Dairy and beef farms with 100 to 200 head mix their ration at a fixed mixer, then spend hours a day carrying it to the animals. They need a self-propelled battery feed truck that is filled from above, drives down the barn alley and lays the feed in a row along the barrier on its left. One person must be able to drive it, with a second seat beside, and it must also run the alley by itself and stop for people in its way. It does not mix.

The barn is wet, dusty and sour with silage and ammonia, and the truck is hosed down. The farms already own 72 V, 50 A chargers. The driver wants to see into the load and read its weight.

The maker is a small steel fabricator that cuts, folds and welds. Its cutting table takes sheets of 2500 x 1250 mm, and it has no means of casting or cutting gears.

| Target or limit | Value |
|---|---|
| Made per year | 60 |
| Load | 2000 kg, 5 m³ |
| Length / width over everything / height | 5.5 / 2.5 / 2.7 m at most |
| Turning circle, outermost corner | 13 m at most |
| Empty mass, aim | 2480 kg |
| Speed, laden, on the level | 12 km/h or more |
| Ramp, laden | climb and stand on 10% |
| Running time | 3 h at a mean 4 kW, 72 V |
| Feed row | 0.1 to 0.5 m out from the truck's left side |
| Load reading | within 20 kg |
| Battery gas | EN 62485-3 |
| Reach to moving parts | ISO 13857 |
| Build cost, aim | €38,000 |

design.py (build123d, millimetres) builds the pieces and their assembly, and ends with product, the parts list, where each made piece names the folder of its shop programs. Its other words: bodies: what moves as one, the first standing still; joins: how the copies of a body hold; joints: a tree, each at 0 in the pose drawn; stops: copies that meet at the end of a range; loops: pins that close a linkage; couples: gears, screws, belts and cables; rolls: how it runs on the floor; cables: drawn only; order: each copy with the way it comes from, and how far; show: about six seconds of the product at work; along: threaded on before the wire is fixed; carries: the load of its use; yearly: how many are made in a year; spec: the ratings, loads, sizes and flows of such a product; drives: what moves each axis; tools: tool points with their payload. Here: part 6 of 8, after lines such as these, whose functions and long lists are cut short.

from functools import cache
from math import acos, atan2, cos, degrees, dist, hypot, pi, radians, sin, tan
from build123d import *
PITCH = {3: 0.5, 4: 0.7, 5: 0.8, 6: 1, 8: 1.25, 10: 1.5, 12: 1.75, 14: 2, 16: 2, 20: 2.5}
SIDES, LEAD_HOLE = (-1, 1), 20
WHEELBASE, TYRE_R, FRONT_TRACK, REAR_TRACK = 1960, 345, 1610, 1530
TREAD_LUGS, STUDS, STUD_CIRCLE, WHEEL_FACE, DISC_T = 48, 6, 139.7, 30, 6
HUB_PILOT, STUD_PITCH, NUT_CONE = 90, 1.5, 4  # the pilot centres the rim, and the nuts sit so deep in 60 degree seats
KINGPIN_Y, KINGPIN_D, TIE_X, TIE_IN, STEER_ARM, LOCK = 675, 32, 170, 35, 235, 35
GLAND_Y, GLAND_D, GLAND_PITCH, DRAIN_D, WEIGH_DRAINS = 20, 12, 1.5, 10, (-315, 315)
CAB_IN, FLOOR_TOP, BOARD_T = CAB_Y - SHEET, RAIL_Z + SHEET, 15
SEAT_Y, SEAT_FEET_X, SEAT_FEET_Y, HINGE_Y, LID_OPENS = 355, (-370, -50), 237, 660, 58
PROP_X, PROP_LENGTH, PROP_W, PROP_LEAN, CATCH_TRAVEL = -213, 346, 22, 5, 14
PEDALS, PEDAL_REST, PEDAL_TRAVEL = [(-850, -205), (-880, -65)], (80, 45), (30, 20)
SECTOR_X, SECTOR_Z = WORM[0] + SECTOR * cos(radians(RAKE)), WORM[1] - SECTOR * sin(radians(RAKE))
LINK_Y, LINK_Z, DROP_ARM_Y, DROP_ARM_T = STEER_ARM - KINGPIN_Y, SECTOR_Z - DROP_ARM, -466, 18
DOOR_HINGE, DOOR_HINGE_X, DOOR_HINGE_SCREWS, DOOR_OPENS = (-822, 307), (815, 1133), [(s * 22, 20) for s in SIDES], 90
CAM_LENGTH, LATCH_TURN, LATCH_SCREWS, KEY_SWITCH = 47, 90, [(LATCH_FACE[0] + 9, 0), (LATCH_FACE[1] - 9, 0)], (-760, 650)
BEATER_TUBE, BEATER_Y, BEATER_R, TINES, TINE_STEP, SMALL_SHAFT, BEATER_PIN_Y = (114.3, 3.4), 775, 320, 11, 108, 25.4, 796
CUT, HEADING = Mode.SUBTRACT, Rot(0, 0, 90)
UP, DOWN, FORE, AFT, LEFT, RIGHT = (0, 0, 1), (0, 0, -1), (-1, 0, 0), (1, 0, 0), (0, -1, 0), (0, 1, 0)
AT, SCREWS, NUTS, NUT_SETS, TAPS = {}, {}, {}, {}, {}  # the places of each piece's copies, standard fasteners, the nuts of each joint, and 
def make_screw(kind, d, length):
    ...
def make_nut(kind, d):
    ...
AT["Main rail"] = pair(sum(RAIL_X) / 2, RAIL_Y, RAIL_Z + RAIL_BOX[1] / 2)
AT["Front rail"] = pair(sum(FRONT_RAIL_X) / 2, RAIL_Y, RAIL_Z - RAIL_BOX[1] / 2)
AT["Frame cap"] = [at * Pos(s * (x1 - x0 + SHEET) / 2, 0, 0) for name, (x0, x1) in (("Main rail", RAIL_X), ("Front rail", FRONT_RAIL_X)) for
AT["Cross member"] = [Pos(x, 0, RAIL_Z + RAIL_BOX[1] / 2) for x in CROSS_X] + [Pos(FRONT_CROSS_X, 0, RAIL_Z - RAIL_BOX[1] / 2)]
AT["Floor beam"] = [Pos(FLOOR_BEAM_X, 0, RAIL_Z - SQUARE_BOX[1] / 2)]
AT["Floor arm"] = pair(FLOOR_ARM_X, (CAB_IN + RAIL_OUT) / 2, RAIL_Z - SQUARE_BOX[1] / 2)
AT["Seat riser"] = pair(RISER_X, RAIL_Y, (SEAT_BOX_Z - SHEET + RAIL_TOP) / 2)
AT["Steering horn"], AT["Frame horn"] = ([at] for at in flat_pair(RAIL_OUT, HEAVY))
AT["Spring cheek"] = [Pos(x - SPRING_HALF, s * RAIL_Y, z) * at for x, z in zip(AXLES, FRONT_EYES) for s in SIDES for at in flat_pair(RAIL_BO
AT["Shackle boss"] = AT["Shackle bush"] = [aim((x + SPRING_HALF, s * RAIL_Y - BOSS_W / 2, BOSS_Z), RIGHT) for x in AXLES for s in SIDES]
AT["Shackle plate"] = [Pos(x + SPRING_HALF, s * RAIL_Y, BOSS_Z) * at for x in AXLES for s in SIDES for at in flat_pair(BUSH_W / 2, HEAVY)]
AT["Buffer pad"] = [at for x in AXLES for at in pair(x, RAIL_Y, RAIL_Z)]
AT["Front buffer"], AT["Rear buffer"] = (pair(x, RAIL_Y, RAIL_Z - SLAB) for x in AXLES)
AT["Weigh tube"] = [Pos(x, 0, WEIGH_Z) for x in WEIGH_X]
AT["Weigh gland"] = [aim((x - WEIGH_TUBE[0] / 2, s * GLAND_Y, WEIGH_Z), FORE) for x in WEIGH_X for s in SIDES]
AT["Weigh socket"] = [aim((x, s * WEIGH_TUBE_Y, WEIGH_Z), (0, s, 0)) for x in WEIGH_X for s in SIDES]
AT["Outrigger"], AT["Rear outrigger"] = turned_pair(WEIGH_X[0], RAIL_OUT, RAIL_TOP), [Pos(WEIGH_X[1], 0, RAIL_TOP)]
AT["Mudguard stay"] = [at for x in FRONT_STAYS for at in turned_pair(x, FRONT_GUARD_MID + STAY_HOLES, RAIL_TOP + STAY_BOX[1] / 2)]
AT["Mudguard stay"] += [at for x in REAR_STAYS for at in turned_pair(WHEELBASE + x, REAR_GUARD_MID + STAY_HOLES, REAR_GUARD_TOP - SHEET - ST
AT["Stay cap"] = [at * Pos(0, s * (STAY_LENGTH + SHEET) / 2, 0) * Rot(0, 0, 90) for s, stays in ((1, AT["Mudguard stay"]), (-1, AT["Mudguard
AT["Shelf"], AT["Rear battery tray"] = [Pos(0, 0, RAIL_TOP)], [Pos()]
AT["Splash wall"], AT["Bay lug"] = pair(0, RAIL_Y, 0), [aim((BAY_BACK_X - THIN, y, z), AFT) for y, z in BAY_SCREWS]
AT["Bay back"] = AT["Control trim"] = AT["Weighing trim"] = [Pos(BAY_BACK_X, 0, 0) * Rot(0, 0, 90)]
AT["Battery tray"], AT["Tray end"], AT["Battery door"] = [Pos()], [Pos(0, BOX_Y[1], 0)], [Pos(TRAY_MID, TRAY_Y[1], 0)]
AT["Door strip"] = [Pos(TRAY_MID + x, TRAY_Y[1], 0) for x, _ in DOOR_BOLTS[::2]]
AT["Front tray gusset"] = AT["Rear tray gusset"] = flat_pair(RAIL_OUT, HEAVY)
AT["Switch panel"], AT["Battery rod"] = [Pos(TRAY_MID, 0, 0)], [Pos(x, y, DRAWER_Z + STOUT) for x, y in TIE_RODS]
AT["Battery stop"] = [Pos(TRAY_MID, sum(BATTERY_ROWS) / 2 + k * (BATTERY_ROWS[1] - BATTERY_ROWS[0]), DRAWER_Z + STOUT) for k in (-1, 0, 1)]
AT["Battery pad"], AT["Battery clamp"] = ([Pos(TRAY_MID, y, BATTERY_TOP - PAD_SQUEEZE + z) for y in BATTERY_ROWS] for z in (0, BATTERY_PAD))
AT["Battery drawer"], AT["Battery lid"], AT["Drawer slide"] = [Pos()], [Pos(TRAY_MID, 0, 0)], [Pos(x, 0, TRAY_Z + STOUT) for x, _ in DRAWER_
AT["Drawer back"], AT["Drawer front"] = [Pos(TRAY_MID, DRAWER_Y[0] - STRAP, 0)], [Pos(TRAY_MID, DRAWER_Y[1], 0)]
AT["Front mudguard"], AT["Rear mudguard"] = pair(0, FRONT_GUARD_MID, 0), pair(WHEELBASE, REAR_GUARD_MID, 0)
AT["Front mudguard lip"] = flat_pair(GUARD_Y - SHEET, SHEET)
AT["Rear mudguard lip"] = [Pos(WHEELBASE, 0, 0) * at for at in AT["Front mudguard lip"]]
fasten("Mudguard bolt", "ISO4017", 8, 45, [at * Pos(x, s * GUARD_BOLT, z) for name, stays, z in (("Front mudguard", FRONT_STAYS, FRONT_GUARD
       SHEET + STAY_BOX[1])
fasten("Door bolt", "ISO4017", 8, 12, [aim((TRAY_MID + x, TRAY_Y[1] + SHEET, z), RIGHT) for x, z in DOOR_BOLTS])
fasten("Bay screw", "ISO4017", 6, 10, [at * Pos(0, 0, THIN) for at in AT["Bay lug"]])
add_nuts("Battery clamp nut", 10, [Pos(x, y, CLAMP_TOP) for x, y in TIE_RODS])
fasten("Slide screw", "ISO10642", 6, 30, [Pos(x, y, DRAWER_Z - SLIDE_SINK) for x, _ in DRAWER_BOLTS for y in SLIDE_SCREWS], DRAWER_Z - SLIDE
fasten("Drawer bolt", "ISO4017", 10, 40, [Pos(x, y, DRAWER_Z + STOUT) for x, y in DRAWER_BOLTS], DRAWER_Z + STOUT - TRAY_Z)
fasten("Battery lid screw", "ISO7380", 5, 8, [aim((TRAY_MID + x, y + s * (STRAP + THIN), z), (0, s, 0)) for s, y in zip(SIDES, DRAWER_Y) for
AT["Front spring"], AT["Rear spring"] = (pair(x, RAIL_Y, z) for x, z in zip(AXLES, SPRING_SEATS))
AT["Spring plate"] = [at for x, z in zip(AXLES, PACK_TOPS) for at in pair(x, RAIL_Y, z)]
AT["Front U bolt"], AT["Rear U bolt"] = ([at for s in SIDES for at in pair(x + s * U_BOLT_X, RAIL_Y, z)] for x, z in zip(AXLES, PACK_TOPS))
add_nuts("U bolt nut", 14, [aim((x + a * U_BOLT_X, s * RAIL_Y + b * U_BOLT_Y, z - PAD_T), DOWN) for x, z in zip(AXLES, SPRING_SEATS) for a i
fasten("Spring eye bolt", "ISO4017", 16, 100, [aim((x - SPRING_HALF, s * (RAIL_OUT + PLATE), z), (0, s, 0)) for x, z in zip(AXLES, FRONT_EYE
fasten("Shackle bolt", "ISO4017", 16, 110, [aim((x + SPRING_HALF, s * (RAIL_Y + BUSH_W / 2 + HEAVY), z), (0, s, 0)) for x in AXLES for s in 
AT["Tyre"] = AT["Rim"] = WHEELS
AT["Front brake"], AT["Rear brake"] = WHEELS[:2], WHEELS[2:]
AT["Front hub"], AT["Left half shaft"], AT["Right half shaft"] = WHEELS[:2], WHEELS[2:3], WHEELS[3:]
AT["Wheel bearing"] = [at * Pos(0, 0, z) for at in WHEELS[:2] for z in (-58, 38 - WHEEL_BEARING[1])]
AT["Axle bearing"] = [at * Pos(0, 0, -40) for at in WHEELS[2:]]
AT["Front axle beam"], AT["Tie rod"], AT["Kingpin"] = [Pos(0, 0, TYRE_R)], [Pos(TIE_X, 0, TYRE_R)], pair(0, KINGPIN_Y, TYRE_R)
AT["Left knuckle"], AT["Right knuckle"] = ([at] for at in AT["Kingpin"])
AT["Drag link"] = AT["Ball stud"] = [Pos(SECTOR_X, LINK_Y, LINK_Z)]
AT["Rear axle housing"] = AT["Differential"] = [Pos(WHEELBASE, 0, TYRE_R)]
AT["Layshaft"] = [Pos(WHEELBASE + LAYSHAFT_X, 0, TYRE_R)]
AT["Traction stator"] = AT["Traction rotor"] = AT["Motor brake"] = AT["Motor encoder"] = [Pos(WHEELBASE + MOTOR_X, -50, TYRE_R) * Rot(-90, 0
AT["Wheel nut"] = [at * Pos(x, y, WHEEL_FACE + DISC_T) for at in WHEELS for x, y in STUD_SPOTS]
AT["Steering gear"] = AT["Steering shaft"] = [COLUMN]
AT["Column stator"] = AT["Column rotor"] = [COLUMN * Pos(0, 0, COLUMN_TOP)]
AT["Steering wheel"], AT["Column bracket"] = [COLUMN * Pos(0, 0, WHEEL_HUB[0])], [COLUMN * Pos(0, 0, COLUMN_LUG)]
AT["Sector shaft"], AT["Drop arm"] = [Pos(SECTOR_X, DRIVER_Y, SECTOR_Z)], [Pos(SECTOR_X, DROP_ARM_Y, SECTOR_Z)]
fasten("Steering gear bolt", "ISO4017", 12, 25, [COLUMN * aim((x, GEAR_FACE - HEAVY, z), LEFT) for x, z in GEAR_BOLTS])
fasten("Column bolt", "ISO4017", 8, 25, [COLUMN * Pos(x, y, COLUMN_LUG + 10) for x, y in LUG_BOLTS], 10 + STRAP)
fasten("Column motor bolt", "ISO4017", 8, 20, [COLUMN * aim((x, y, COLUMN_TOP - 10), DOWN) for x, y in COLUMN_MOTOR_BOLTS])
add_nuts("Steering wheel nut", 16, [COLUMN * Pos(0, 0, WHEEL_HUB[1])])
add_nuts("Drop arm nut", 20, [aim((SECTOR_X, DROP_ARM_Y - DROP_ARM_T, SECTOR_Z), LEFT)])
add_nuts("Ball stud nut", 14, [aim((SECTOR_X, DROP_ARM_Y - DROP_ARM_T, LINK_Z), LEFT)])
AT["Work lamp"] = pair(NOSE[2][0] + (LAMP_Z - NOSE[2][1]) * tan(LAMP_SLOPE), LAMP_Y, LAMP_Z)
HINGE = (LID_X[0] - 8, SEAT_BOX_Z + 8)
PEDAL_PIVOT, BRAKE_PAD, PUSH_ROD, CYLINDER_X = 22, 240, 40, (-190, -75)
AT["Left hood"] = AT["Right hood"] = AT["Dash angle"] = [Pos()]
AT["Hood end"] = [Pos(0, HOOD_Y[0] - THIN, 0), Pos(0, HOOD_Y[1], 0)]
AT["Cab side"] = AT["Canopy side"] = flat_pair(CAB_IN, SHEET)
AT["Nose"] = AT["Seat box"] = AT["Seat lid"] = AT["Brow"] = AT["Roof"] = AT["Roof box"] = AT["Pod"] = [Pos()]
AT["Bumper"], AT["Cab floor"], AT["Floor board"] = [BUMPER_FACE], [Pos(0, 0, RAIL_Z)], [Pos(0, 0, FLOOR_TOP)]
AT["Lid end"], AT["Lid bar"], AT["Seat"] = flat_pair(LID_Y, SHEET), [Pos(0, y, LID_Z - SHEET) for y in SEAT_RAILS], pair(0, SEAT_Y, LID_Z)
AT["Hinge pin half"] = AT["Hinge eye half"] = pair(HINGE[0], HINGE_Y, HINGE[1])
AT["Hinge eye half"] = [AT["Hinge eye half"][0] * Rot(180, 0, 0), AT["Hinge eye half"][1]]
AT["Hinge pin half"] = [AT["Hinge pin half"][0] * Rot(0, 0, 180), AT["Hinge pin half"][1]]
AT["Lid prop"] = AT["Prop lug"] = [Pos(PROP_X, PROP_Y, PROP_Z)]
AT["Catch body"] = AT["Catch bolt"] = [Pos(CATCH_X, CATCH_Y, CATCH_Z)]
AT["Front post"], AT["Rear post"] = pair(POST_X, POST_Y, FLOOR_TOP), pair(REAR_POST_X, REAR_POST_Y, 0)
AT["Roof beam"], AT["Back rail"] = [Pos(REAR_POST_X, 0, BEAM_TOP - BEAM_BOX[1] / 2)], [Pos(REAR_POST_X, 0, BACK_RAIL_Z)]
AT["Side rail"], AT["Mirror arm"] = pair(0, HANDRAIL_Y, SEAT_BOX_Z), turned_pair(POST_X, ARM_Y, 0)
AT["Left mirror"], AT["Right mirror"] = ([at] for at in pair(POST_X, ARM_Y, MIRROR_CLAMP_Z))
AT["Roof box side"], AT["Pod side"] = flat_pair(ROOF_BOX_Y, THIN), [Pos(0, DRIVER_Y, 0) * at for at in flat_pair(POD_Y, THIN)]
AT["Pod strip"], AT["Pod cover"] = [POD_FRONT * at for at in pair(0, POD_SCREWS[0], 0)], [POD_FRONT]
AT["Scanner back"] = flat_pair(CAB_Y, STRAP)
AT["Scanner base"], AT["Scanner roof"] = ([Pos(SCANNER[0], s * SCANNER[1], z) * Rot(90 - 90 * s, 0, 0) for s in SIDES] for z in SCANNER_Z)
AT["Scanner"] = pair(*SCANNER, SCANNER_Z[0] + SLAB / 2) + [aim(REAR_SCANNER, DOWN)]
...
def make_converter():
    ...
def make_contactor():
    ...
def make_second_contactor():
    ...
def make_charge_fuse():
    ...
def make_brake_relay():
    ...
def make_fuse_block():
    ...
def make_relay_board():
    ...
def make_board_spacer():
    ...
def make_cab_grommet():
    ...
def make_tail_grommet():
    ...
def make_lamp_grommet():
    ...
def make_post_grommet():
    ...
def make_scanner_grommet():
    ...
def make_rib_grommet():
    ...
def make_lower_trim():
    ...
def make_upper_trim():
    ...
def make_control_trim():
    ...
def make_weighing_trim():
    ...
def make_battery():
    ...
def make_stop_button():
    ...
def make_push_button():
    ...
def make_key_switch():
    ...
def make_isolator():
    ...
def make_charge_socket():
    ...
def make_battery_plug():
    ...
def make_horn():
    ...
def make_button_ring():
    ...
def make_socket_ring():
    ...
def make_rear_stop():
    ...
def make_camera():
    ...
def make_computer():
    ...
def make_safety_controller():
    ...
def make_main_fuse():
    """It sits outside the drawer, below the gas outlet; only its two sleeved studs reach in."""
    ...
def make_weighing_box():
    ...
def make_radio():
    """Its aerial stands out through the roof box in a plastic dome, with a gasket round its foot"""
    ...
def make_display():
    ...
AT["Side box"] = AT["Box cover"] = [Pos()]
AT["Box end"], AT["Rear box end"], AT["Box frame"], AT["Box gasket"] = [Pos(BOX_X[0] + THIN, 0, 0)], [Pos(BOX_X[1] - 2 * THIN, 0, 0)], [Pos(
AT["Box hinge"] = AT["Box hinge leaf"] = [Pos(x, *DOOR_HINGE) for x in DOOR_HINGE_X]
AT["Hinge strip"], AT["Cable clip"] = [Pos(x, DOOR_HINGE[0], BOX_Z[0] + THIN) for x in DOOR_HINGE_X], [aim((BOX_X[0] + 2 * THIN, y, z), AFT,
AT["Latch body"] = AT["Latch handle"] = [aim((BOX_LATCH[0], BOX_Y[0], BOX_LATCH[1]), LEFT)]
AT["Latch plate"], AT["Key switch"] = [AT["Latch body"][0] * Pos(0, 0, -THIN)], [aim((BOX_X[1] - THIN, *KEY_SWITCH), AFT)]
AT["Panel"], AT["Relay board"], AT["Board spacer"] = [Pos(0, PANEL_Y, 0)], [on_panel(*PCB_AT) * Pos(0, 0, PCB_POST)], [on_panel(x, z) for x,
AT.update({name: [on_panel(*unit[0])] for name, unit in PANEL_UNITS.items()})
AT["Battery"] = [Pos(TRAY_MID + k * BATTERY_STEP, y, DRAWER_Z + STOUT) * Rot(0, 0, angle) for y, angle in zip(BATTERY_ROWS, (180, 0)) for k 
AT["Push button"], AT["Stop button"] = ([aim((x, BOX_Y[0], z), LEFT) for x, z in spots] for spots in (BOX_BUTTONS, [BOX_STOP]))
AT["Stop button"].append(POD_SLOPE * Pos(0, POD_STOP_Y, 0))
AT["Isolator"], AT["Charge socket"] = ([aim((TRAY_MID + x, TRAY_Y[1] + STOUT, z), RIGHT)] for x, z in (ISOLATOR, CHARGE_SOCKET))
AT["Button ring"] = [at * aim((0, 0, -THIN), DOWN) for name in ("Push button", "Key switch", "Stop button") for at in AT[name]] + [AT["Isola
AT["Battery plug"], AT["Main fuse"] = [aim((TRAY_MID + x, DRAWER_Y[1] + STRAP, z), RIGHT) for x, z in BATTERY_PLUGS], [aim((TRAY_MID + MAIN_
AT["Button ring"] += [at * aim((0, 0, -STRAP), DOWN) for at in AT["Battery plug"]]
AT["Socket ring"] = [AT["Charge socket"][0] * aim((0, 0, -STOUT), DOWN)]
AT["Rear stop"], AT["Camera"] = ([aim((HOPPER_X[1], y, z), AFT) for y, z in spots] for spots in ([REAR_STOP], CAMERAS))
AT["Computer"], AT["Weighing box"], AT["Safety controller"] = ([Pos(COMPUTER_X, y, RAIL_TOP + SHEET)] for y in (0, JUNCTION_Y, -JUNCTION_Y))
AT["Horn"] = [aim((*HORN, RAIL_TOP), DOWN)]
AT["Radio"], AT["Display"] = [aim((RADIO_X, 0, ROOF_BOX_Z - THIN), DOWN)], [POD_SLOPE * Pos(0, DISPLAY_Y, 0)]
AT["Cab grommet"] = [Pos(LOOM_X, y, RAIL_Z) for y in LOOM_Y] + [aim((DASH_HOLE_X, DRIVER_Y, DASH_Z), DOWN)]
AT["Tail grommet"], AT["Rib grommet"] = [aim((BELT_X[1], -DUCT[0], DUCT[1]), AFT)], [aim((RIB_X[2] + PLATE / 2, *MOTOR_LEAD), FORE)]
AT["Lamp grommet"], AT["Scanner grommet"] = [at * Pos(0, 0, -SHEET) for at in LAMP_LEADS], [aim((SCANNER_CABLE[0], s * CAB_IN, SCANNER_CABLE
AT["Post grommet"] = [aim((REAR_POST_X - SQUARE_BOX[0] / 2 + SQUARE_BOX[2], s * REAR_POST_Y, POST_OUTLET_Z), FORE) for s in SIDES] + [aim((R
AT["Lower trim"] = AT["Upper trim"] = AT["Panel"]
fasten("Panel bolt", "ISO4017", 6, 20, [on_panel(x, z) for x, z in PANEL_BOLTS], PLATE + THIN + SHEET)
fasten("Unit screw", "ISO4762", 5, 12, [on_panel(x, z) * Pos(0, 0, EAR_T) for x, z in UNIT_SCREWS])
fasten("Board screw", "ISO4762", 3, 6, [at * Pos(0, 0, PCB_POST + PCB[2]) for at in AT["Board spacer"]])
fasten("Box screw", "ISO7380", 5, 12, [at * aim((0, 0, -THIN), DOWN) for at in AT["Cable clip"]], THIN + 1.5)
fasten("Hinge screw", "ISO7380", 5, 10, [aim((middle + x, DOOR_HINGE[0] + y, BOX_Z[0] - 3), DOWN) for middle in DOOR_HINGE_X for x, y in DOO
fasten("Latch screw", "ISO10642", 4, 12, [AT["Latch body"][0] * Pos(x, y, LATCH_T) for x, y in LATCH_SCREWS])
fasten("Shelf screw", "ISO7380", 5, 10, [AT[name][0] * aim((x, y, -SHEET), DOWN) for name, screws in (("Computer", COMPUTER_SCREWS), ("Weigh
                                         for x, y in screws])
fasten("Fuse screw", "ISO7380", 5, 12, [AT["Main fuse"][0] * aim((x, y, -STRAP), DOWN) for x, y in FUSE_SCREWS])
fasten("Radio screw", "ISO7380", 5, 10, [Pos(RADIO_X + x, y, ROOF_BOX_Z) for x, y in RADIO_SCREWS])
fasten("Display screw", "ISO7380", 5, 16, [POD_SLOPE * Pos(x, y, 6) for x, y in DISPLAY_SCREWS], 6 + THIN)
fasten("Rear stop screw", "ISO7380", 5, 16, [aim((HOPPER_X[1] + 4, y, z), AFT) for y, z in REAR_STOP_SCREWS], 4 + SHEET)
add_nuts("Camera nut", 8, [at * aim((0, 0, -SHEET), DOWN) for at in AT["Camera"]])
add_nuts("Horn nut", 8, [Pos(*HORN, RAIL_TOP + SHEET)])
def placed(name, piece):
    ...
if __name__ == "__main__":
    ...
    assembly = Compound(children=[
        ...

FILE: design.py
        *placed("Hopper sill", make_hopper_sill()),  # Hopper sill
        *placed("Hopper beam", make_hopper_beam()),  # Hopper beam
        *placed("Hopper floor", make_hopper_floor()),  # Hopper floor
        *placed("Front slope", make_front_slope()),  # Front slope
        *placed("Wiper bar", make_wiper_bar()),  # Wiper bar
        *placed("Floor wiper", make_floor_wiper()),  # Floor wiper
        *placed("Wiper clamp", make_wiper_clamp()),  # Wiper clamp
        *placed("Wiper screw", make_screw(*SCREWS["Wiper screw"])),  # Wiper screw
        *placed("Belt hanger", make_belt_hanger()),  # Belt hanger
        *placed("Hanger cheek", make_hanger_cheek()),  # Hanger cheek
        *placed("Chain runner", make_chain_runner()),  # Chain runner
        *placed("Runner bar", make_runner_bar()),  # Runner bar
        *placed("Guard lug", make_guard_lug()),  # Guard lug
        *placed("Front belly guard", make_front_belly_guard()),  # Front belly guard
        *placed("Belly guard", make_belly_guard()),  # Belly guard
        *placed("Belly screw", make_screw(*SCREWS["Belly screw"])),  # Belly screw
        *placed("Pan seat", make_pan_seat()),  # Pan seat
        *placed("Drive pan", make_drive_pan()),  # Drive pan
        *placed("Drive pan side", make_drive_pan_side()),  # Drive pan side
        *placed("Pan screw", make_screw(*SCREWS["Pan screw"])),  # Pan screw
        *placed("Gearbox doubler", make_gearbox_doubler()),  # Gearbox doubler
        *placed("Pinion doubler", make_pinion_doubler()),  # Pinion doubler
        *placed("Beater doubler", make_beater_doubler()),  # Beater doubler
        *placed("Hopper foot", make_hopper_foot()),  # Hopper foot
        *placed("Saddle plate", make_saddle_plate()),  # Saddle plate
        *placed("Saddle cheek", make_saddle_cheek()),  # Saddle cheek
        *placed("Weigh bar", make_weigh_bar()),  # Weigh bar
        *placed("End cap", make_end_cap()),  # End cap
        *placed("Window pane", make_window_pane()),  # Window pane
        *placed("Front flap", make_front_flap()),  # Front flap
        *placed("Rating plate", make_rating_plate()),  # Rating plate
        *placed("Window frame", make_window_frame()),  # Window frame
        *placed("Sill cap", make_sill_cap()),  # Sill cap
        *placed("Cover strip", make_cover_strip()),  # Cover strip
        *placed("Cover lug", make_cover_lug()),  # Cover lug
        *placed("Side cover", make_side_cover()),  # Side cover
        *placed("Cover tab", make_cover_tab()),  # Cover tab
        *placed("Tab bolt", make_screw(*SCREWS["Tab bolt"])),  # Tab bolt
        *placed("Drive cover", make_drive_cover()),  # Drive cover
        *placed("Left baffle stay", make_left_baffle_stay()),  # Left baffle stay
        *placed("Right baffle stay", make_right_baffle_stay()),  # Right baffle stay
        *placed("Left baffle bracket", make_left_baffle_bracket()),  # Left baffle bracket
        *placed("Right baffle bracket", make_right_baffle_bracket()),  # Right baffle bracket
        *placed("Baffle beam", make_baffle_beam()),  # Baffle beam
        *placed("Outlet lip", make_outlet_lip()),  # Outlet lip
        *placed("Weigh bar bolt", make_screw(*SCREWS["Weigh bar bolt"])),  # Weigh bar bolt
        *placed("End cap screw", make_screw(*SCREWS["End cap screw"])),  # End cap screw
        *placed("Saddle bolt", make_screw(*SCREWS["Saddle bolt"])),  # Saddle bolt
        *placed("Window screw", make_screw(*SCREWS["Window screw"])),  # Window screw
        *placed("Flap screw", make_screw(*SCREWS["Flap screw"])),  # Flap screw
        *placed("Rating plate screw", make_screw(*SCREWS["Rating plate screw"])),  # Rating plate screw
        *placed("Cover bolt", make_screw(*SCREWS["Cover bolt"])),  # Cover bolt
        *placed("Bracket bolt", make_screw(*SCREWS["Bracket bolt"])),  # Bracket bolt
        *placed("Baffle bolt", make_screw(*SCREWS["Baffle bolt"])),  # Baffle bolt
        *placed("Idler shaft", make_idler_shaft()),  # Idler shaft
        *placed("Drive shaft", make_drive_shaft()),  # Drive shaft
        *placed("Jackshaft", make_jackshaft()),  # Jackshaft
        *placed("Beater shaft", make_beater_shaft()),  # Beater shaft
        *placed("Beater tube", make_beater_tube()),  # Beater tube
        *placed("Belt drive shaft", make_belt_drive_shaft()),  # Belt drive shaft
        *placed("Large key", make_large_key()),  # Large key
        *placed("Wheel key", make_wheel_key()),  # Wheel key
        *placed("Middle key", make_middle_key()),  # Middle key
        *placed("Worm key", make_worm_key()),  # Worm key
        *placed("Beater key", make_beater_key()),  # Beater key
        *placed("Small key", make_small_key()),  # Small key
        *placed("Floor sprocket", make_floor_sprocket()),  # Floor sprocket
        *placed("Drive pinion", make_drive_pinion()),  # Drive pinion
        *placed("Drive wheel", make_drive_wheel()),  # Drive wheel
        *placed("Beater wheel", make_beater_wheel()),  # Beater wheel
        *placed("Beater pinion", make_beater_pinion()),  # Beater pinion
        *placed("Side chain", make_side_chain()),  # Side chain
        *placed("Middle chain", make_middle_chain()),  # Middle chain
        *placed("Drive chain", make_drive_chain()),  # Drive chain
        *placed("Beater chain", make_beater_chain()),  # Beater chain
        *placed("Drive tensioner", make_drive_tensioner()),  # Drive tensioner
        *placed("Beater tensioner", make_beater_tensioner()),  # Beater tensioner
        *placed("Pinion housing", make_pinion_housing()),  # Pinion housing
        *placed("Pinion insert", make_pinion_insert()),  # Pinion insert
        *placed("Scraper", make_scraper()),  # Scraper
        *placed("Wear strip", make_wear_strip()),  # Wear strip
        *placed("Middle lug", make_middle_lug()),  # Middle lug
        *placed("Middle bearing", make_middle_bearing()),  # Middle bearing
        *placed("Middle bolt", make_screw(*SCREWS["Middle bolt"])),  # Middle bolt
        *placed("Flange housing", make_flange_housing()),  # Flange housing
        *placed("Large insert", make_large_insert()),  # Large insert
        *placed("Beater housing", make_beater_housing()),  # Beater housing
        *placed("Pillow block", make_pillow_block()),  # Pillow block
        *placed("Beater insert", make_beater_insert()),  # Beater insert
        *placed("Block insert", make_block_insert()),  # Block insert
        *placed("Floor gearbox", make_floor_gearbox()),  # Floor gearbox
        *placed("Floor worm wheel", make_floor_worm_wheel()),  # Floor worm wheel
        *placed("Belt gearbox", make_belt_gearbox()),  # Belt gearbox
        *placed("Belt worm wheel", make_belt_worm_wheel()),  # Belt worm wheel
        *placed("Floor stator", make_floor_stator()),  # Floor stator
        *placed("Floor rotor", make_floor_rotor()),  # Floor rotor
        *placed("Belt stator", make_belt_stator()),  # Belt stator
        *placed("Belt rotor", make_belt_rotor()),  # Belt rotor
        *placed("Guard post", make_guard_post()),  # Guard post
        *placed("Chain guard", make_chain_guard()),  # Chain guard
        *placed("Guard rim", make_guard_rim()),  # Guard rim
        *placed("Beater hub", make_beater_hub()),  # Beater hub
        *placed("Tine", make_tine()),  # Tine
        *placed("Paddle", make_paddle()),  # Paddle
        *placed("End paddle", make_end_paddle()),  # End paddle
        *placed("Guard back", make_guard_back()),  # Guard back
        *placed("Guard back screw", make_screw(*SCREWS["Guard back screw"])),  # Guard back screw
        *placed("Scraper bolt", make_screw(*SCREWS["Scraper bolt"])),  # Scraper bolt
        *placed("Strip screw", make_screw(*SCREWS["Strip screw"])),  # Strip screw
        *placed("Flange bolt", make_screw(*SCREWS["Flange bolt"])),  # Flange bolt
        *placed("Pinion bolt", make_screw(*SCREWS["Pinion bolt"])),  # Pinion bolt
        *placed("Tensioner bolt", make_screw(*SCREWS["Tensioner bolt"])),  # Tensioner bolt
        *placed("Tensioner screw", make_screw(*SCREWS["Tensioner screw"])),  # Tensioner screw
        *placed("Beater bolt", make_screw(*SCREWS["Beater bolt"])),  # Beater bolt
        *placed("Gearbox bolt", make_screw(*SCREWS["Gearbox bolt"])),  # Gearbox bolt
        *placed("Guard bolt", make_screw(*SCREWS["Guard bolt"])),  # Guard bolt
        *placed("Torque arm bolt", make_screw(*SCREWS["Torque arm bolt"])),  # Torque arm bolt
        *placed("Cross bolt", make_screw(*SCREWS["Cross bolt"])),  # Cross bolt
        *placed("Hub screw", make_screw(*SCREWS["Hub screw"])),  # Hub screw
        *placed("Large insert screw", make_screw(*SCREWS["Large insert screw"])),  # Large insert screw
        *placed("Pinion insert screw", make_screw(*SCREWS["Pinion insert screw"])),  # Pinion insert screw
        *placed("Beater insert screw", make_screw(*SCREWS["Beater insert screw"])),  # Beater insert screw
        *placed("Block insert screw", make_screw(*SCREWS["Block insert screw"])),  # Block insert screw
        *placed("Chain jack bolt", make_screw(*SCREWS["Chain jack bolt"])),  # Chain jack bolt
        *placed("Belt front plate", make_belt_front_plate()),  # Belt front plate
        *placed("Belt rear plate", make_belt_rear_plate()),  # Belt rear plate
        *placed("Slider bed", make_slider_bed()),  # Slider bed
        *placed("Belt end plate", make_belt_end_plate()),  # Belt end plate
        *placed("Drive floor", make_drive_floor()),  # Drive floor
        *placed("Scanner shelf", make_scanner_shelf()),  # Scanner shelf
        *placed("Belt rail", make_belt_rail()),  # Belt rail
        *placed("Rail cap", make_rail_cap()),  # Rail cap
        *placed("Jack plate", make_jack_plate()),  # Jack plate
        *placed("Roller tube", make_roller_tube()),  # Roller tube
        *placed("Belt idler shaft", make_belt_idler_shaft()),  # Belt idler shaft
        *placed("Roller disc", make_roller_disc()),  # Roller disc
        *placed("Belt", make_belt()),  # Belt
        *placed("Skirt", make_skirt()),  # Skirt

        *placed("Skirt spacer", make_skirt_spacer()),  # Skirt spacer
        *placed("Belt plough", make_belt_plough()),  # Belt plough
        *placed("Roller lagging", make_roller_lagging()),  # Roller lagging
        *placed("Torque bush", make_torque_bush()),  # Torque bush
        *placed("Gear spacer", make_gear_spacer()),  # Gear spacer
        *placed("End washer", make_end_washer()),  # End washer
        *placed("Shaft end bolt", make_screw(*SCREWS["Shaft end bolt"])),  # Shaft end bolt
        *placed("Skirt clamp", make_skirt_clamp()),  # Skirt clamp
        *placed("Skirt bolt", make_screw(*SCREWS["Skirt bolt"])),  # Skirt bolt
        *placed("Block bolt", make_screw(*SCREWS["Block bolt"])),  # Block bolt
        *placed("Belt jack bolt", make_screw(*SCREWS["Belt jack bolt"])),  # Belt jack bolt
        *placed("Hanger bolt", make_screw(*SCREWS["Hanger bolt"])),  # Hanger bolt
        *placed("Tail bolt", make_screw(*SCREWS["Tail bolt"])),  # Tail bolt
        *placed("Side box", make_side_box()),  # Side box
        *placed("Box cover", make_box_cover()),  # Box cover
        *placed("Rear box end", make_rear_box_end()),  # Rear box end
        *placed("Hinge strip", make_hinge_strip()),  # Hinge strip
        *placed("Box hinge", make_box_hinge()),  # Box hinge
        *placed("Box hinge leaf", make_box_hinge_leaf()),  # Box hinge leaf
        *placed("Hinge screw", make_screw(*SCREWS["Hinge screw"])),  # Hinge screw
        *placed("Cable clip", make_cable_clip()),  # Cable clip
        *placed("Latch plate", make_latch_plate()),  # Latch plate
        *placed("Latch body", make_latch_body()),  # Latch body
        *placed("Latch handle", make_latch_handle()),  # Latch handle
        *placed("Latch screw", make_screw(*SCREWS["Latch screw"])),  # Latch screw
        *placed("Box end", make_box_end()),  # Box end
        *placed("Box frame", make_box_frame()),  # Box frame
        *placed("Box gasket", make_box_gasket()),  # Box gasket
        *placed("Panel", make_panel()),  # Panel
        *placed("Relay board", make_relay_board()),  # Relay board
        *placed("Board spacer", make_board_spacer()),  # Board spacer
        *placed("Traction controller", make_traction_controller()),  # Traction controller
        *placed("Floor controller", make_floor_controller()),  # Floor controller
        *placed("Belt controller", make_belt_controller()),  # Belt controller
        *placed("Converter", make_converter()),  # Converter
        *placed("Contactor", make_contactor()),  # Contactor
        *placed("Second contactor", make_second_contactor()),  # Second contactor
        *placed("Safety controller", make_safety_controller()),  # Safety controller
        *placed("Battery plug", make_battery_plug()),  # Battery plug
        *placed("Horn", make_horn()),  # Horn
        *placed("Fuse screw", make_screw(*SCREWS["Fuse screw"])),  # Fuse screw
        *placed("Main fuse", make_main_fuse()),  # Main fuse
        *placed("Fuse block", make_fuse_block()),  # Fuse block
        *placed("Charge fuse", make_charge_fuse()),  # Charge fuse
        *placed("Brake relay", make_brake_relay()),  # Brake relay
        *placed("Battery", make_battery()),  # Battery
        *placed("Push button", make_push_button()),  # Push button
        *placed("Key switch", make_key_switch()),  # Key switch
        *placed("Stop button", make_stop_button()),  # Stop button
        *placed("Isolator", make_isolator()),  # Isolator
        *placed("Charge socket", make_charge_socket()),  # Charge socket
        *placed("Button ring", make_button_ring()),  # Button ring
        *placed("Socket ring", make_socket_ring()),  # Socket ring
        *placed("Rear stop", make_rear_stop()),  # Rear stop
        *placed("Camera", make_camera()),  # Camera
        *placed("Computer", make_computer()),  # Computer
        *placed("Weighing box", make_weighing_box()),  # Weighing box
        *placed("Radio", make_radio()),  # Radio
        *placed("Display", make_display()),  # Display
        *placed("Cab grommet", make_cab_grommet()),  # Cab grommet
        *placed("Tail grommet", make_tail_grommet()),  # Tail grommet
        *placed("Rib grommet", make_rib_grommet()),  # Rib grommet
        *placed("Lamp grommet", make_lamp_grommet()),  # Lamp grommet
        *placed("Scanner grommet", make_scanner_grommet()),  # Scanner grommet
        *placed("Post grommet", make_post_grommet()),  # Post grommet
        *placed("Lower trim", make_lower_trim()),  # Lower trim
        *placed("Upper trim", make_upper_trim()),  # Upper trim
        *placed("Control trim", make_control_trim()),  # Control trim
        *placed("Weighing trim", make_weighing_trim()),  # Weighing trim
        *placed("Panel bolt", make_screw(*SCREWS["Panel bolt"])),  # Panel bolt
        *placed("Unit screw", make_screw(*SCREWS["Unit screw"])),  # Unit screw
        *placed("Board screw", make_screw(*SCREWS["Board screw"])),  # Board screw
        *placed("Box screw", make_screw(*SCREWS["Box screw"])),  # Box screw
        *placed("Shelf screw", make_screw(*SCREWS["Shelf screw"])),  # Shelf screw
        *placed("Radio screw", make_screw(*SCREWS["Radio screw"])),  # Radio screw
        *placed("Display screw", make_screw(*SCREWS["Display screw"])),  # Display screw
        *placed("Rear stop screw", make_screw(*SCREWS["Rear stop screw"])),  # Rear stop screw
        *placed("M4 lock nut", make_nut(*NUTS["M4 lock nut"])),  # M4 lock nut
        *placed("M5 lock nut", make_nut(*NUTS["M5 lock nut"])),  # M5 lock nut
        *placed("M6 lock nut", make_nut(*NUTS["M6 lock nut"])),  # M6 lock nut
        *placed("M8 lock nut", make_nut(*NUTS["M8 lock nut"])),  # M8 lock nut
        *placed("M10 lock nut", make_nut(*NUTS["M10 lock nut"])),  # M10 lock nut
        *placed("M12 lock nut", make_nut(*NUTS["M12 lock nut"])),  # M12 lock nut
        *placed("M14 lock nut", make_nut(*NUTS["M14 lock nut"])),  # M14 lock nut
        *placed("M16 lock nut", make_nut(*NUTS["M16 lock nut"])),  # M16 lock nut
        *placed("M20 lock nut", make_nut(*NUTS["M20 lock nut"])),  # M20 lock nut
        *placed("M12 nut", make_nut(*NUTS["M12 nut"])),  # M12 nut
    ])


def each(*names):
    return [copy for name in names for copy in NUT_SETS.get(name) or [f"{name}-{k + 1}" for k in range(len(AT[name]))]]


def some(name, *numbers):
    return [each(name)[k - 1] for k in numbers]


def place(copy):
    name, _, number = copy.rpartition("-")
    return AT[name][int(number) - 1]


def axis_of(copy):
    return tuple(round(v, 6) + 0.0 for v in Plane(place(copy)).z_dir)


def headed(vector):
    """A point or a direction of the truck, as it stands."""
    return tuple(round(v, 6) + 0.0 for v in (HEADING * Pos(Vector(vector))).position)


# Pieces
GREEN, GREY, BLACK, ZINC, TEAL = "#5cb80c paint", "#3b4046 paint", "#1b1c1e paint", "zinc steel", "#14806a plastic"
STEEL = "mild steel S235"
MADE = [(STEEL, BLACK, ["Main rail", "Front rail", "Frame cap", "Stay cap", "Cross member", "Floor beam", "Floor arm", "Seat riser", "Steering horn", "Frame horn", "Spring cheek", "Shackle boss", "Shackle plate", "Weigh tube",
                        "Weigh socket", "Outrigger", "Rear outrigger", "Buffer pad", "Mudguard stay", "Shelf", "Splash wall", "Bay lug", "Bay back", "Front tray gusset", "Rear tray gusset", "Spring plate", "Battery clamp", "Column bracket"]),
        (STEEL, GREY, ["Battery drawer", "Drawer back", "Drawer front", "Battery lid", "Left hood", "Right hood", "Hood end", "Dash angle", "Box end", "Box frame", "Switch panel", "Latch plate",
                       "Battery tray", "Rear battery tray", "Battery stop", "Tray end", "Door strip", "Battery door", "Front mudguard", "Rear mudguard", "Front mudguard lip", "Rear mudguard lip", "Cab side", "Canopy side", "Nose", "Seat box",
                       "Seat lid", "Lid end", "Lid bar", "Lid prop", "Prop lug", "Brow", "Roof", "Roof box", "Roof box side", "Pod", "Pod side", "Pod strip", "Pod cover", "Bumper", "Cab floor", "Front post", "Rear post",
                       "Roof beam", "Back rail", "Side rail", "Mirror arm", "Scanner back", "Scanner base", "Scanner roof", "Side box", "Rear box end", "Hinge strip", "Box cover", "Saddle plate", "Saddle cheek"]),
        (STEEL, GREEN, [hand + panel for panel in HOPPER_PANELS for hand in ("Left ", "Right ")]),
        (STEEL, GREEN, ["Upper front wall", "Lower front wall", "Rear wall", "Baffle", "Baffle beam", "Bearing doubler", "Pinion doubler", "Jack rib", "Hopper rib", "Hopper sill", "Hopper beam", "Hopper floor", "Front slope",
                        "Chain runner", "Runner bar", "Belt hanger", "Gearbox doubler", "Beater doubler", "Hopper foot", "Sill cap", "Window frame", "Cover strip", "Side cover", "Drive cover", "Cover lug",
                        "Left baffle stay", "Right baffle stay", "Left baffle bracket", "Right baffle bracket", "Drive rib", "Hanger cheek", "Wiper bar", "Wiper clamp", "Guard lug", "Front belly guard", "Belly guard",
                        "Pan seat", "Drive pan", "Drive pan side", "Drive floor", "Cover tab", "Scanner shelf", "End paddle", "Baffle lug",
                        "Outlet lip", "Middle lug", "Paddle", "Belt plough", "Guard back", "Guard post", "Chain guard", "Guard rim", "Beater tube", "Beater hub", "Tine", "Belt front plate",
                        "Belt rear plate", "Slider bed", "Belt end plate", "Belt rail", "Rail cap", "Jack plate", "Roller tube", "Roller disc", "Skirt clamp"]),
        ("structural steel S355", GREEN, ["Belt drive shaft", "Belt idler shaft"]),
        ("steel C45", BLACK, ["Idler shaft", "Jackshaft", "Beater shaft"]), ("alloy steel 42CrMo4", BLACK, ["Drive shaft"]), (STEEL, ZINC, ["Scraper", "End cap", "Gear spacer", "End washer"]),
        ("HDPE", "white plastic", ["Wear strip", "Drawer slide"]), ("HDPE", "#5cb80c plastic", ["Skirt spacer"]), ("acetal (POM)", "black plastic", ["Middle bearing"]), ("foam", "black rubber", ["Battery pad"]),
        ("PC", "clear", ["Window pane"]), ("rubber", TEAL, ["Front flap", "Skirt", "Floor wiper"]), ("plywood", "#e8d6ac paint", ["Floor board"]),
        ("aluminium 5052-H32", "aluminium", ["Panel"]), ("aluminium 5052-H32", "#30343c paint", ["Rating plate"]), ("FR4", "green plastic", ["Relay board"])]
ROAD_WHEEL = "wheel 4.50 x 16, six coned holes on 139.7, with 14-ply lug tyre for 2000 kg at 15 km/h"
# What is bought: its name, its finish and the grams of each of its parts
BOUGHT = [("steering axle 2.2 t with drum brakes, lock stops, tie rod and drag link", BLACK, {"Front axle beam": 28000, "Kingpin": 940, "Left knuckle": 6600, "Right knuckle": 5000, "Front hub": 12500, "Wheel bearing": 420,
                                                                                   "Tie rod": 3800, "Drag link": 2900, "Ball stud": 200, "Front brake": 3600}),
          ("drive axle 4.5 t with 28:1 differential gearbox and 72 V 7.5 kW motor, encoder and 150 N m spring brake", BLACK,
           {"Rear axle housing": 44500, "Left half shaft": 18000, "Right half shaft": 20300, "Axle bearing": 420, "Rear brake": 3600, "Differential": 11500, "Layshaft": 4500, "Traction stator": 30000,
            "Traction rotor": 13000, "Motor brake": 17000, "Motor encoder": 250}),
          (ROAD_WHEEL, "#2b2928 rubber", {"Tyre": 16000}), (ROAD_WHEEL, "#d9dadb paint", {"Rim": 10500}), ("wheel nut M14 x 1.5 with 60 degree cone", ZINC, {"Wheel nut": 32}),
          ("leaf spring 900 x 60, five leaves of 10, with centre bolt", BLACK, {"Front spring": 15500}), ("leaf spring 900 x 60, six leaves of 16, with centre bolt", BLACK, {"Rear spring": 29000}),
          ("square U-bolt M14 x 66 x 92", BLACK, {"Front U bolt": 325}), ("square U-bolt M14 x 66 x 140", BLACK, {"Rear U bolt": 445}),
          ("shackle bush 16 x 25 x 66, polyurethane on a steel sleeve", "black plastic", {"Shackle bush": 70}),
          ("rubber buffer 75 x 130 with M12 stud", "black rubber", {"Front buffer": 730}), ("rubber buffer 75 x 90 with M12 stud", "black rubber", {"Rear buffer": 520}),
          ("steering gearbox 20:1 with column", BLACK, {"Steering gear": 10500, "Steering shaft": 2900, "Sector shaft": 3000}),
          ("forged drop arm 190, with 36 taper serrations and a 1:10 seat for the ball stud", BLACK, {"Drop arm": 1400}),
          ("hollow-shaft servo motor 72 V 25 N m 200 W with driver and absolute encoder, IP65", "#2a2b2d paint", {"Column stator": 4200, "Column rotor": 2100}),
          ("steering wheel 370", "black plastic", {"Steering wheel": 1500}), ("vinyl seat with slides and recliner", "#3a3c3e plastic", {"Seat": 11000}),
          ("weld-on hinge 15 x 120", GREY, {"Hinge pin half": 105, "Hinge eye half": 75}), ("weld-on spring bolt 10 mm with rest position", GREY, {"Catch body": 180, "Catch bolt": 70}),
          ("left mirror 150 x 290 with stalk", "black plastic", {"Left mirror": 900}),
          ("right mirror 150 x 290 with stalk", "black plastic", {"Right mirror": 900}), ("LED work lamp 12 V 18 W", "#d8d8d4 plastic", {"Work lamp": 350}),
          ("safety laser scanner 12 V 6 W with two stop outputs, IP67", "black plastic", {"Scanner": 650}),
          ("floor brake pedal 6:1 with 19 mm tandem master cylinder, return spring and brake switch", BLACK, {"Brake valve": 2400, "Brake treadle": 1200}),
          ("floor accelerator pedal with Hall sensor and return spring", "black plastic", {"Drive sensor": 600, "Drive treadle": 250}),
          ("weigh bar 2 t, 2 1/8 inch, IP67", "stainless steel", {"Weigh bar": 5800}),
          ("square key ASME B17.1, 1/2 x 2 1/4 inch", "steel", {"Large key": 69}), ("square key ASME B17.1, 1/2 x 5 inch", "steel", {"Wheel key": 157}), ("square key ASME B17.1, 3/8 x 2 1/4 inch", "steel", {"Middle key": 39}),
          ("square key ASME B17.1, 3/8 x 4 inch", "steel", {"Worm key": 71}), ("square key ASME B17.1, 3/8 x 1 1/2 inch", "steel", {"Beater key": 26}), ("square key ASME B17.1, 1/4 x 1 1/2 inch", "steel", {"Small key": 12}),
          ("sprocket 38.1 pitch, 11 hardened teeth, bore 2 inch", "blackened steel", {"Floor sprocket": 2300}), ("sprocket 20B, 10 hardened teeth, bore 1 5/8 inch", "blackened steel", {"Drive pinion": 1600}),
          ("sprocket 20B, 45 teeth, bore 2 inch", "blackened steel", {"Drive wheel": 21900}), ("sprocket 12B, 44 teeth, bore 1 5/8 inch", "blackened steel", {"Beater wheel": 5300}),
          ("sprocket 12B, 44 teeth, bore 1 1/2 inch", "blackened steel", {"Beater pinion": 5100}),
          ("conveyor chain 5334 mm long, 140 pitches of 38.1, 60 kN, tapped lugs on one side", "blackened steel", {"Side chain": 16000}), ("conveyor chain 5334 mm long, 140 pitches of 38.1, 60 kN, tapped lugs on both sides", "blackened steel", {"Middle chain": 17800}),
          ("roller chain 20B, 95 kN, 56 links", "blackened steel", {"Drive chain": 6570}), ("roller chain 12B, 29 kN, 98 links", "blackened steel", {"Beater chain": 2220}),
          ("rubber-spring chain tensioner, size 11, with outer rider", "#35508a paint", {"Drive tensioner": 290}), ("rubber-spring chain tensioner, size 11, front-mounted, with inner rider", "#35508a paint", {"Beater tensioner": 260}),
          ("oval flange bearing unit UCFL209-26, sealed", GREEN, {"Pinion housing": 1200, "Pinion insert": 780}),
          ("flange bearing unit UCF210-32, sealed", GREEN, {"Flange housing": 1750, "Large insert": 750}), ("flange bearing unit UCF208-24, sealed", GREEN, {"Beater housing": 1250, "Beater insert": 680}),
          ("pillow block bearing unit UCP205-16, sealed", GREEN, {"Pillow block": 600, "Block insert": 200}),
          ("worm gearbox 60:1, size 110, bore 1 5/8 inch, with built-in slip clutch set to 600 N m and brushless motor 72 V 2.2 kW 1500 rpm", "#35508a paint",
           {"Floor gearbox": 24000, "Floor worm wheel": 9000, "Floor stator": 12000, "Floor rotor": 9000}),
          ("worm gearbox 15:1, size 50, bore 1 inch, with brushless motor 72 V 500 W 1500 rpm", "#35508a paint", {"Belt gearbox": 2400, "Belt worm wheel": 1100, "Belt stator": 3000, "Belt rotor": 1700}),
          ("crowned rubber pulley lagging 166 x 610, for a 6 inch tube", "black rubber", {"Roller lagging": 2200}), ("flanged rubber bush 8 x 16 x 15 on a steel sleeve", "black rubber", {"Torque bush": 12}),
          ("rubber conveyor belt 600 x 3760, herringbone, with hinged lacing", "#2f6f5c rubber", {"Belt": 11000}), ("valve-regulated lead traction battery 12 V 200 Ah with terminal caps", "#45484c plastic", {"Battery": 62000}),
          ("traction motor controller 72 V 500 A with brake output, and inputs for inhibit and brake switch", "aluminium", {"Traction controller": 4600}),
          ("brushless motor controller 72 V 80 A", "aluminium", {"Floor controller": 900}),
          ("brushless motor controller 72 V 25 A", "aluminium", {"Belt controller": 750}), ("isolated DC converter 72 V to 12 V 300 W with input fuse", "aluminium", {"Converter": 650}),
          ("main contactor 80 V 650 A with mirror contact and coil suppressor, coil 12 V 12 W", "black plastic", {"Contactor": 750}),
          ("main contactor 80 V 650 A with mirror contact, coil suppressor and precharge resistor, coil 12 V 12 W", "black plastic", {"Second contactor": 780}),
          ("two-channel safety controller 12 V 4 W, PL d, with Ethernet, IP67", "#e0b814 plastic", {"Safety controller": 650}), ("disc horn 12 V 24 W", "black plastic", {"Horn": 220}),
          ("two-channel safety relay with force-guided contacts 80 V DC 3 A and varistor, coils 12 V 2 W", "#e0b814 plastic", {"Brake relay": 170}),
          ("fuse 80 V 400 A, slow, in sealed holder with two back studs", "black plastic", {"Main fuse": 340}), ("keyed single-pole battery connector 80 V 650 A, panel socket with elbow plug", "#d8302a plastic", {"Battery plug": 180}),
          ("fuse block 80 V with minus bar: 80 A, 25 A and 10 A", "black plastic", {"Fuse block": 240}), ("fuse 80 V 63 A in covered holder", "black plastic", {"Charge fuse": 140}),
          ("open grommet for a 50 mm hole in 2.7 mm sheet", "black rubber", {"Cab grommet": 8}), ("open grommet for a 50 mm hole in 3.4 mm sheet", "black rubber", {"Tail grommet": 9}),
          ("open grommet for a 12 mm hole in 2.7 mm sheet", "black rubber", {"Lamp grommet": 1}), ("open grommet for a 20 mm hole in 3 mm sheet", "black rubber", {"Post grommet": 3}),
          ("open grommet for a 20 mm hole in 2.7 mm sheet", "black rubber", {"Scanner grommet": 3}), ("open grommet for a 20 mm hole in 6.4 mm plate", "black rubber", {"Rib grommet": 4}),
          ("rubber cable entry plate 110 x 50, nine cables, IP65", "black rubber", {"Lower trim": 80}), ("rubber cable entry plate 110 x 44, thirteen cables, IP65", "black rubber", {"Upper trim": 65}),
          ("rubber cable entry plate 270 x 48, sixteen cables, IP65", "black rubber", {"Control trim": 95}), ("rubber cable entry plate 180 x 48, five cables, IP65", "black rubber", {"Weighing trim": 65}),
          ("cable gland M12 x 1.5 for 6 mm cable, IP68, set in thread sealant", "brass", {"Weigh gland": 14}), ("weld stud M10 x 250 with reduced base, plain steel, threaded 40", GREY, {"Battery rod": 150}),
          ("self-adhesive EPDM sponge strip 10 x 6, 1750 long", "black rubber", {"Box gasket": 18}), ("nylon P-clip 12 for M5", "black plastic", {"Cable clip": 2}),
          ("steel friction hinge 70 with disc springs set to 5 N m, stop at 90 degrees and one weld-on leaf", GREY, {"Box hinge": 110, "Box hinge leaf": 40}),
          ("lockable quarter-turn compression latch with ramped cam and detents, IP65", "chrome", {"Latch body": 140, "Latch handle": 95}),
          ("hexagon spacer M3 x 10, male and female", "brass", {"Board spacer": 2}), ("emergency stop button 22 mm, two break contacts, 12 V 6 A, IP65", "#d8302a plastic", {"Stop button": 60}),
          ("push button 22 mm, 12 V 3 A, IP65", "chrome", {"Push button": 45}), ("key switch 22 mm, 12 V 10 A, IP65", "chrome", {"Key switch": 70}),
          ("battery isolator switch 80 V 650 A", "#d8302a plastic", {"Isolator": 420}), ("charging socket 80 V 50 A with cap and pilot contact", "black plastic", {"Charge socket": 150}),
          ("panel nut M22 x 1.5", ZINC, {"Button ring": 18}), ("panel nut M40 x 1.5", ZINC, {"Socket ring": 35}), ("emergency stop button in enclosure, two break contacts, 12 V 6 A, IP65", "#d8302a plastic", {"Rear stop": 220}),
          ("reversing camera 12 V 2 W, IP68", "black plastic", {"Camera": 220}), ("sealed navigation computer 12 V 40 W with CAN and Ethernet on M12 plugs, IP67", "aluminium", {"Computer": 2300}),
          ("weighing junction box 12 V 1 W with CAN, four inputs, IP67", "stainless steel", {"Weighing box": 600}), ("radio and inertial unit 12 V 5 W with sealed through-roof aerial", "black plastic", {"Radio": 380}),
          ("7 inch touch display and weight indicator 12 V 8 W", "black plastic", {"Display": 750})]
MATERIALS = {"rubber NR": ["Tyre", "Roller lagging", "Torque bush"], "rubber NBR": ["Belt"], "foam": ["Box gasket"], STEEL: ["Hinge pin half", "Hinge eye half", "Catch body", "Battery rod", "Box hinge leaf"],
             "rubber EPDM": ["Cab grommet", "Tail grommet", "Lamp grommet", "Post grommet", "Scanner grommet", "Rib grommet", "Lower trim", "Upper trim", "Control trim", "Weighing trim"]}

pieces = {name: {"folder": name.lower().replace(" ", "_"), "material": material, "finish": finish} for material, finish, names in MADE for name in names}
pieces |= {name: {"bought": title, "finish": finish, "grams": grams} for title, finish, parts in BOUGHT for name, grams in parts.items()}
pieces |= {name: {"bought": f"{kind} M{d}x{length}"} for name, (kind, d, length) in SCREWS.items()}
pieces |= {name: {"bought": f"{kind} M{d}"} for name, (kind, d) in NUTS.items()}
pieces |= {name: pieces[name] | {"material": material} for material, names in MATERIALS.items() for name in names}
FINE = dict.fromkeys(("Wheel nut", "Front hub", "Left half shaft", "Right half shaft"), STUD_PITCH) | {"Weigh gland": GLAND_PITCH}
for name, threads in TAPS.items():
    pieces[name]["threads"] = [{"male": male, "d": d, "pitch": FINE.get(name, PITCH.get(d, 1.5)), "from": start, "to": end} for male, d, start, end in threads]


# MIG welds
def welds(first, *others):
    """Every copy of the first to every copy of the others."""
    return [[a, b, "weld"] for a in each(first) for b in each(*others)]


def near_welds(first, *others):
    """Every copy of the first to the nearest copy of each of the others."""
    return [[a, min(each(other), key=lambda b: (place(a).position - place(b).position).length), "weld"] for a in each(first) for other in others]


def weld_pairs(firsts, seconds):
    return [[a, b, "weld"] for a, b in zip(firsts, seconds)]


*BED_BEAMS, SLOPE_BEAM = each("Hopper beam")


def hopper_side_welds(k, hand):
    upper, lower, top, rear, trough, rear_trough = (f"{hand} {panel}-1" for panel in HOPPER_PANELS)
    ribs, sill = [f"Jack rib-{k}", f"Hopper rib-{k}", ("Hopper rib-3", "Drive rib-1")[k - 1]], f"Hopper sill-{k}"
    seams = {upper: [lower, top, "Upper front wall-1"], top: [rear, "Rear wall-1", "Baffle beam-1"],
             lower: [rear, trough, sill, "Upper front wall-1", "Lower front wall-1", *ribs], rear: [rear_trough, "Rear wall-1", f"Beater doubler-{k}", f"Cover strip-{k}"],
             trough: [rear_trough, "Hopper floor-1", "Lower front wall-1", "Front slope-1", f"Bearing doubler-{k}", *ribs, *some("Hopper beam", 1, 2, 3, 4, 5), SLOPE_BEAM, *each("Runner bar")],
             rear_trough: ["Hopper floor-1", "Hopper beam-6", f"Hanger cheek-{k}", f"Bearing doubler-{k + 2}"], sill: [*ribs, f"Hopper foot-{k}", f"Hopper foot-{k + 2}"],
             ribs[0]: [f"Hopper foot-{k}"], ribs[2]: [f"Hopper foot-{k + 2}"]}
    return [[a, b, "weld"] for a, others in seams.items() for b in others]


JOINS = [*([a, b, "weld"] for a in some("Cross member", 1, 2, 3, 4, 5) for b in each("Main rail")), *weld_pairs(["Cross member-6"] * 2, each("Front rail")), *near_welds("Front rail", "Main rail"),
         *weld_pairs(each("Spring cheek"), some("Front rail", 1, 1, 2, 2) + some("Main rail", 1, 1, 2, 2)), *near_welds("Shackle boss", "Main rail"), *near_welds("Buffer pad", "Main rail"),
         *weld_pairs(each("Frame cap"), [rail for rail in each("Main rail", "Front rail") for _ in SIDES]), *near_welds("Stay cap", "Mudguard stay"), *near_welds("Sill cap", "Hopper sill"),
         *near_welds("Steering horn", "Front rail", "Floor beam"), *near_welds("Frame horn", "Front rail", "Floor beam"), *near_welds("Floor arm", "Front rail", "Cab side"),
         *welds("Weigh tube", "Main rail"), *near_welds("Weigh socket", "Weigh tube"), *near_welds("Outrigger", "Main rail", "Weigh tube", "Weigh socket"),
         *(["Rear outrigger-1", b, "weld"] for b in (*each("Main rail"), "Cross member-4", "Weigh tube-2", *some("Weigh socket", 3, 4))),
         *near_welds("Mudguard stay", "Main rail"), *near_welds("Seat riser", "Main rail", "Seat box"),
         *welds("Shelf", "Main rail", "Seat box"), *near_welds("Splash wall", "Shelf", "Seat riser", "Seat box"), *near_welds("Bay lug", "Seat riser"),
         *welds("Battery tray", "Main rail", "Tray end", "Rear battery tray"), *welds("Rear battery tray", "Main rail", "Tray end"),
         *weld_pairs(each("Door strip"), each("Battery tray", "Rear battery tray")), *welds("Battery drawer", "Drawer back", "Drawer front", "Battery stop", "Battery rod"), *welds("Switch panel", "Door strip"),
         *near_welds("Front tray gusset", "Main rail", "Battery tray"), *near_welds("Rear tray gusset", "Main rail", "Rear battery tray"),
         *welds("Side box", "Tray end", "Box end", "Rear box end", "Box frame", "Hinge strip"), *welds("Box frame", "Box end", "Rear box end"), *welds("Box cover", "Latch plate", "Box hinge leaf"),
         *weld_pairs(each("Hood end"), each("Left hood", "Right hood")),
         *near_welds("Front mudguard lip", "Front mudguard"), *near_welds("Rear mudguard lip", "Rear mudguard"),
         *welds("Cab floor", "Floor beam", "Floor arm", "Front rail", "Front post", "Seat box", "Cab side"), *welds("Nose", "Cab side", "Front post", "Column bracket", "Pod", "Pod side"),
         *near_welds("Cab side", "Seat box", "Front post", "Floor beam"), *near_welds("Rear post", "Seat box", "Roof beam", "Back rail", "Canopy side"), *welds("Side rail", "Seat box"),
         *welds("Seat lid", "Lid end", "Lid bar", "Hinge eye half"), *welds("Seat box", "Hinge pin half", "Prop lug", "Catch body"), *near_welds("Canopy side", "Front post", "Brow", "Roof"),
         *welds("Roof", "Brow", "Roof beam", "Roof box", "Roof box side"), *welds("Roof box", "Roof box side"), *welds("Pod", "Pod side"), *near_welds("Pod strip", "Pod side"),
         *near_welds("Mirror arm", "Cab side", "Front post"), *near_welds("Scanner base", "Scanner back"), *near_welds("Scanner roof", "Scanner back"), *near_welds("Saddle cheek", "Saddle plate"),
         *hopper_side_welds(1, "Left"), *hopper_side_welds(2, "Right"), *welds("Upper front wall", "Lower front wall", "Front slope"),
         *([beam, "Hopper floor-1", "weld"] for beam in BED_BEAMS), [SLOPE_BEAM, "Front slope-1", "weld"],
         *welds("Hanger cheek", "Belt hanger"), *welds("Wiper bar", "Front slope"), *welds("Cover tab", "Side cover"), *welds("Drive pan", "Drive pan side"), *welds("Scanner shelf", "Belt rear plate"),
         *welds("Pan seat", "Right front trough", "Drive rib"), ["Pan seat-1", "Hopper foot-4", "weld"], *welds("Drive floor", "Belt front plate", "Belt rear plate", "Belt end plate"),
         *weld_pairs(each("Guard lug"), each("Lower front wall") * 4 + each("Belt front plate") * 2), *weld_pairs(each("End paddle"), some("Tine", 1, 1, TINES, TINES)),
         *welds("Baffle lug", "Baffle"), *welds("Chain runner", "Runner bar", "Belt hanger"), *near_welds("Middle lug", "Hopper beam"), *welds("Outlet lip", "Left rear side"),
         *welds("Pinion doubler", "Right front trough"), *weld_pairs(each("Cover lug"), each("Belt front plate", "Belt rear plate")),
         *welds("Gearbox doubler", "Right lower side"), *weld_pairs(each("Guard post"), each("Right lower side", "Right rear side", "Belt rear plate")), *welds("Guard rim", "Chain guard"),
         *welds("Beater tube", "Beater hub", "Tine", "End paddle"), *weld_pairs(each("Paddle"), [tine for tine in each("Tine") for _ in SIDES]), *welds("Belt plough", "Belt front plate", "Belt rear plate"),
         *welds("Slider bed", "Belt front plate", "Belt rear plate"), *welds("Belt end plate", "Belt front plate", "Belt rear plate"),
         *weld_pairs(each("Belt rail"), each("Belt front plate", "Belt rear plate") * 2), *near_welds("Rail cap", "Belt rail"), *near_welds("Jack plate", "Belt rail"),
         *near_welds("Roller disc", "Roller tube"), *weld_pairs(each("Roller disc"), each("Belt idler shaft") * 2 + each("Belt drive shaft") * 2),
         *([a, b, "glue"] for a, b in zip(each("Roller lagging", "Box gasket"), each("Roller tube", "Box frame"))), *([pin, "Front axle beam-1", "press"] for pin in each("Kingpin"))]


# What moves
def wheel_body(k, hub):
    return [f"Tyre-{k}", f"Rim-{k}", hub, *each("Wheel nut")[STUDS * (k - 1):STUDS * k]]


BODIES = {"frame": ["Main rail-1"],
          "left knuckle": ["Left knuckle-1", "Front brake-1", *some("Wheel bearing", 1, 2)], "right knuckle": ["Right knuckle-1", "Front brake-2", *some("Wheel bearing", 3, 4)],
          "tie rod": each("Tie rod"), "drag link": each("Drag link"), "drop arm": each("Sector shaft", "Drop arm", "Drop arm nut", "Ball stud", "Ball stud nut"),
          "steering wheel": each("Steering shaft", "Column rotor", "Steering wheel", "Steering wheel nut"),
          "front left wheel": wheel_body(1, "Front hub-1"), "front right wheel": wheel_body(2, "Front hub-2"),
          "rear left wheel": wheel_body(3, "Left half shaft-1") + each("Differential"), "rear right wheel": wheel_body(4, "Right half shaft-1"),
          "layshaft": each("Layshaft"), "traction rotor": each("Traction rotor"),
          "seat lid": each("Seat lid", "Lid end", "Lid bar", "Hinge eye half", "Seat", "Seat bolt"), "lid catch": each("Catch bolt"), "lid prop": each("Lid prop"),
          "brake pedal": each("Brake treadle"), "accelerator": each("Drive treadle"),
          "box door": [*each("Box cover", "Box hinge leaf", "Latch plate", "Latch body", "Latch screw", "Push button"), "Stop button-1", *some("Button ring", 1, 2, 3, 5)], "box latch": each("Latch handle"),
          "floor idler": ["Idler shaft-1", *some("Large key", 1, 2, 3), *some("Floor sprocket", 1, 2, 3), *some("Hub screw", 1, 2, 3), *some("Large insert", 1, 2), *some("Large insert screw", 1, 2)],
          "floor shaft": ["Drive shaft-1", "Drive wheel-1", "Wheel key-1", *some("Large key", 4, 5, 6), *some("Floor sprocket", 4, 5, 6), *some("Hub screw", 4, 5, 6, 8), *some("Large insert", 3, 4), *some("Large insert screw", 3, 4)],
          "jackshaft": [*each("Jackshaft", "Middle key", "Worm key", "Pinion insert", "Pinion insert screw", "Floor worm wheel", "Drive pinion", "Beater wheel"), *some("Hub screw", 7, 9)], "floor rotor": each("Floor rotor"),
          "metering roller": [*each("Beater shaft", "Beater tube", "Beater hub", "Tine", "Paddle", "End paddle", "Cross bolt", "Cross nut", "Beater pinion", "Beater insert", "Beater insert screw"), "Beater key-1", "Hub screw-10"],
          "belt idler": ["Belt idler shaft-1", "Roller tube-1", "Roller lagging-1", *some("Roller disc", 1, 2), *some("Block insert", 1, 2), *some("Block insert screw", 1, 2)],
          "belt roller": ["Belt drive shaft-1", "Roller tube-2", "Roller lagging-2", "Small key-1", "Belt worm wheel-1", "Gear spacer-1", "End washer-1", "Shaft end bolt-1",
                          *some("Roller disc", 3, 4), *some("Block insert", 3, 4), *some("Block insert screw", 3, 4)],
          "belt rotor": each("Belt rotor")}


def hinge(name, copy, axis=None, on="frame", moves=None, at=None, **more):
    return {"name": name, "type": "hinge", "on": on, "moves": moves or name, "at": headed(at or place(copy).position), "axis": headed(axis or axis_of(copy)), **more}


JOINTS = [hinge("steering", "Left knuckle-1", moves="left knuckle", range=[-LOCK, LOCK]), hinge("right knuckle", "Right knuckle-1"),
          hinge("tie rod", "Tie rod-1", on="left knuckle", at=(TIE_X, TIE_IN - KINGPIN_Y, TYRE_R - 65)), hinge("drop arm", "Sector shaft-1", RIGHT),
          {"name": "drag link", "type": "ball", "on": "drop arm", "moves": "drag link", "at": headed((SECTOR_X, LINK_Y, LINK_Z)), "axis": headed(RIGHT)},
          hinge("steering wheel", "Steering shaft-1"), hinge("front left wheel", "Rim-1", LEFT, "left knuckle"), hinge("front right wheel", "Rim-2", LEFT, "right knuckle"),
          hinge("traction", "Rim-3", LEFT, moves="rear left wheel"), hinge("rear right wheel", "Rim-4", LEFT), hinge("layshaft", "Layshaft-1", LEFT), hinge("traction rotor", "Traction rotor-1", LEFT),
          hinge("floor conveyor", "Drive shaft-1", moves="floor shaft"), hinge("floor idler", "Idler shaft-1"), hinge("jackshaft", "Floor worm wheel-1"), hinge("floor rotor", "Floor rotor-1"),
          hinge("metering roller", "Beater shaft-1"), hinge("discharge belt", "Belt drive shaft-1", moves="belt roller"), hinge("belt idler", "Belt idler shaft-1"), hinge("belt rotor", "Belt rotor-1"),
          hinge("seat lid", "Seat lid-1", LEFT, at=(HINGE[0], HINGE_Y, HINGE[1]), range=[0, LID_OPENS], holds_by="hand", after={"lid catch": CATCH_TRAVEL}),
          hinge("lid prop", "Lid prop-1", FORE, range=[0, 90 + PROP_LEAN], holds_by="hand", after={"lid catch": CATCH_TRAVEL, "seat lid": LID_OPENS}),
          hinge("box door", "Box hinge-1", AFT, range=[0, DOOR_OPENS], holds_by=["Box hinge-1", "Box hinge leaf-1"], after={"box latch": LATCH_TURN}),
          hinge("box latch", "Latch handle-1", on="box door", range=[0, LATCH_TURN], holds_by=each("Latch body", "Latch handle")),
          hinge("lid catch", "Catch bolt-1", AFT, range=[0, CATCH_TRAVEL], holds_by=each("Catch body", "Catch bolt")) | {"type": "slide"},
          *(hinge(name, copy, LEFT, at=(*pivot, FLOOR_TOP + BOARD_T + PEDAL_PIVOT), range=[0, travel], holds_by=[base, copy])
            for name, base, copy, pivot, travel in zip(("brake pedal", "accelerator"), each("Brake valve", "Drive sensor"), each("Brake treadle", "Drive treadle"), PEDALS, PEDAL_TRAVEL))]
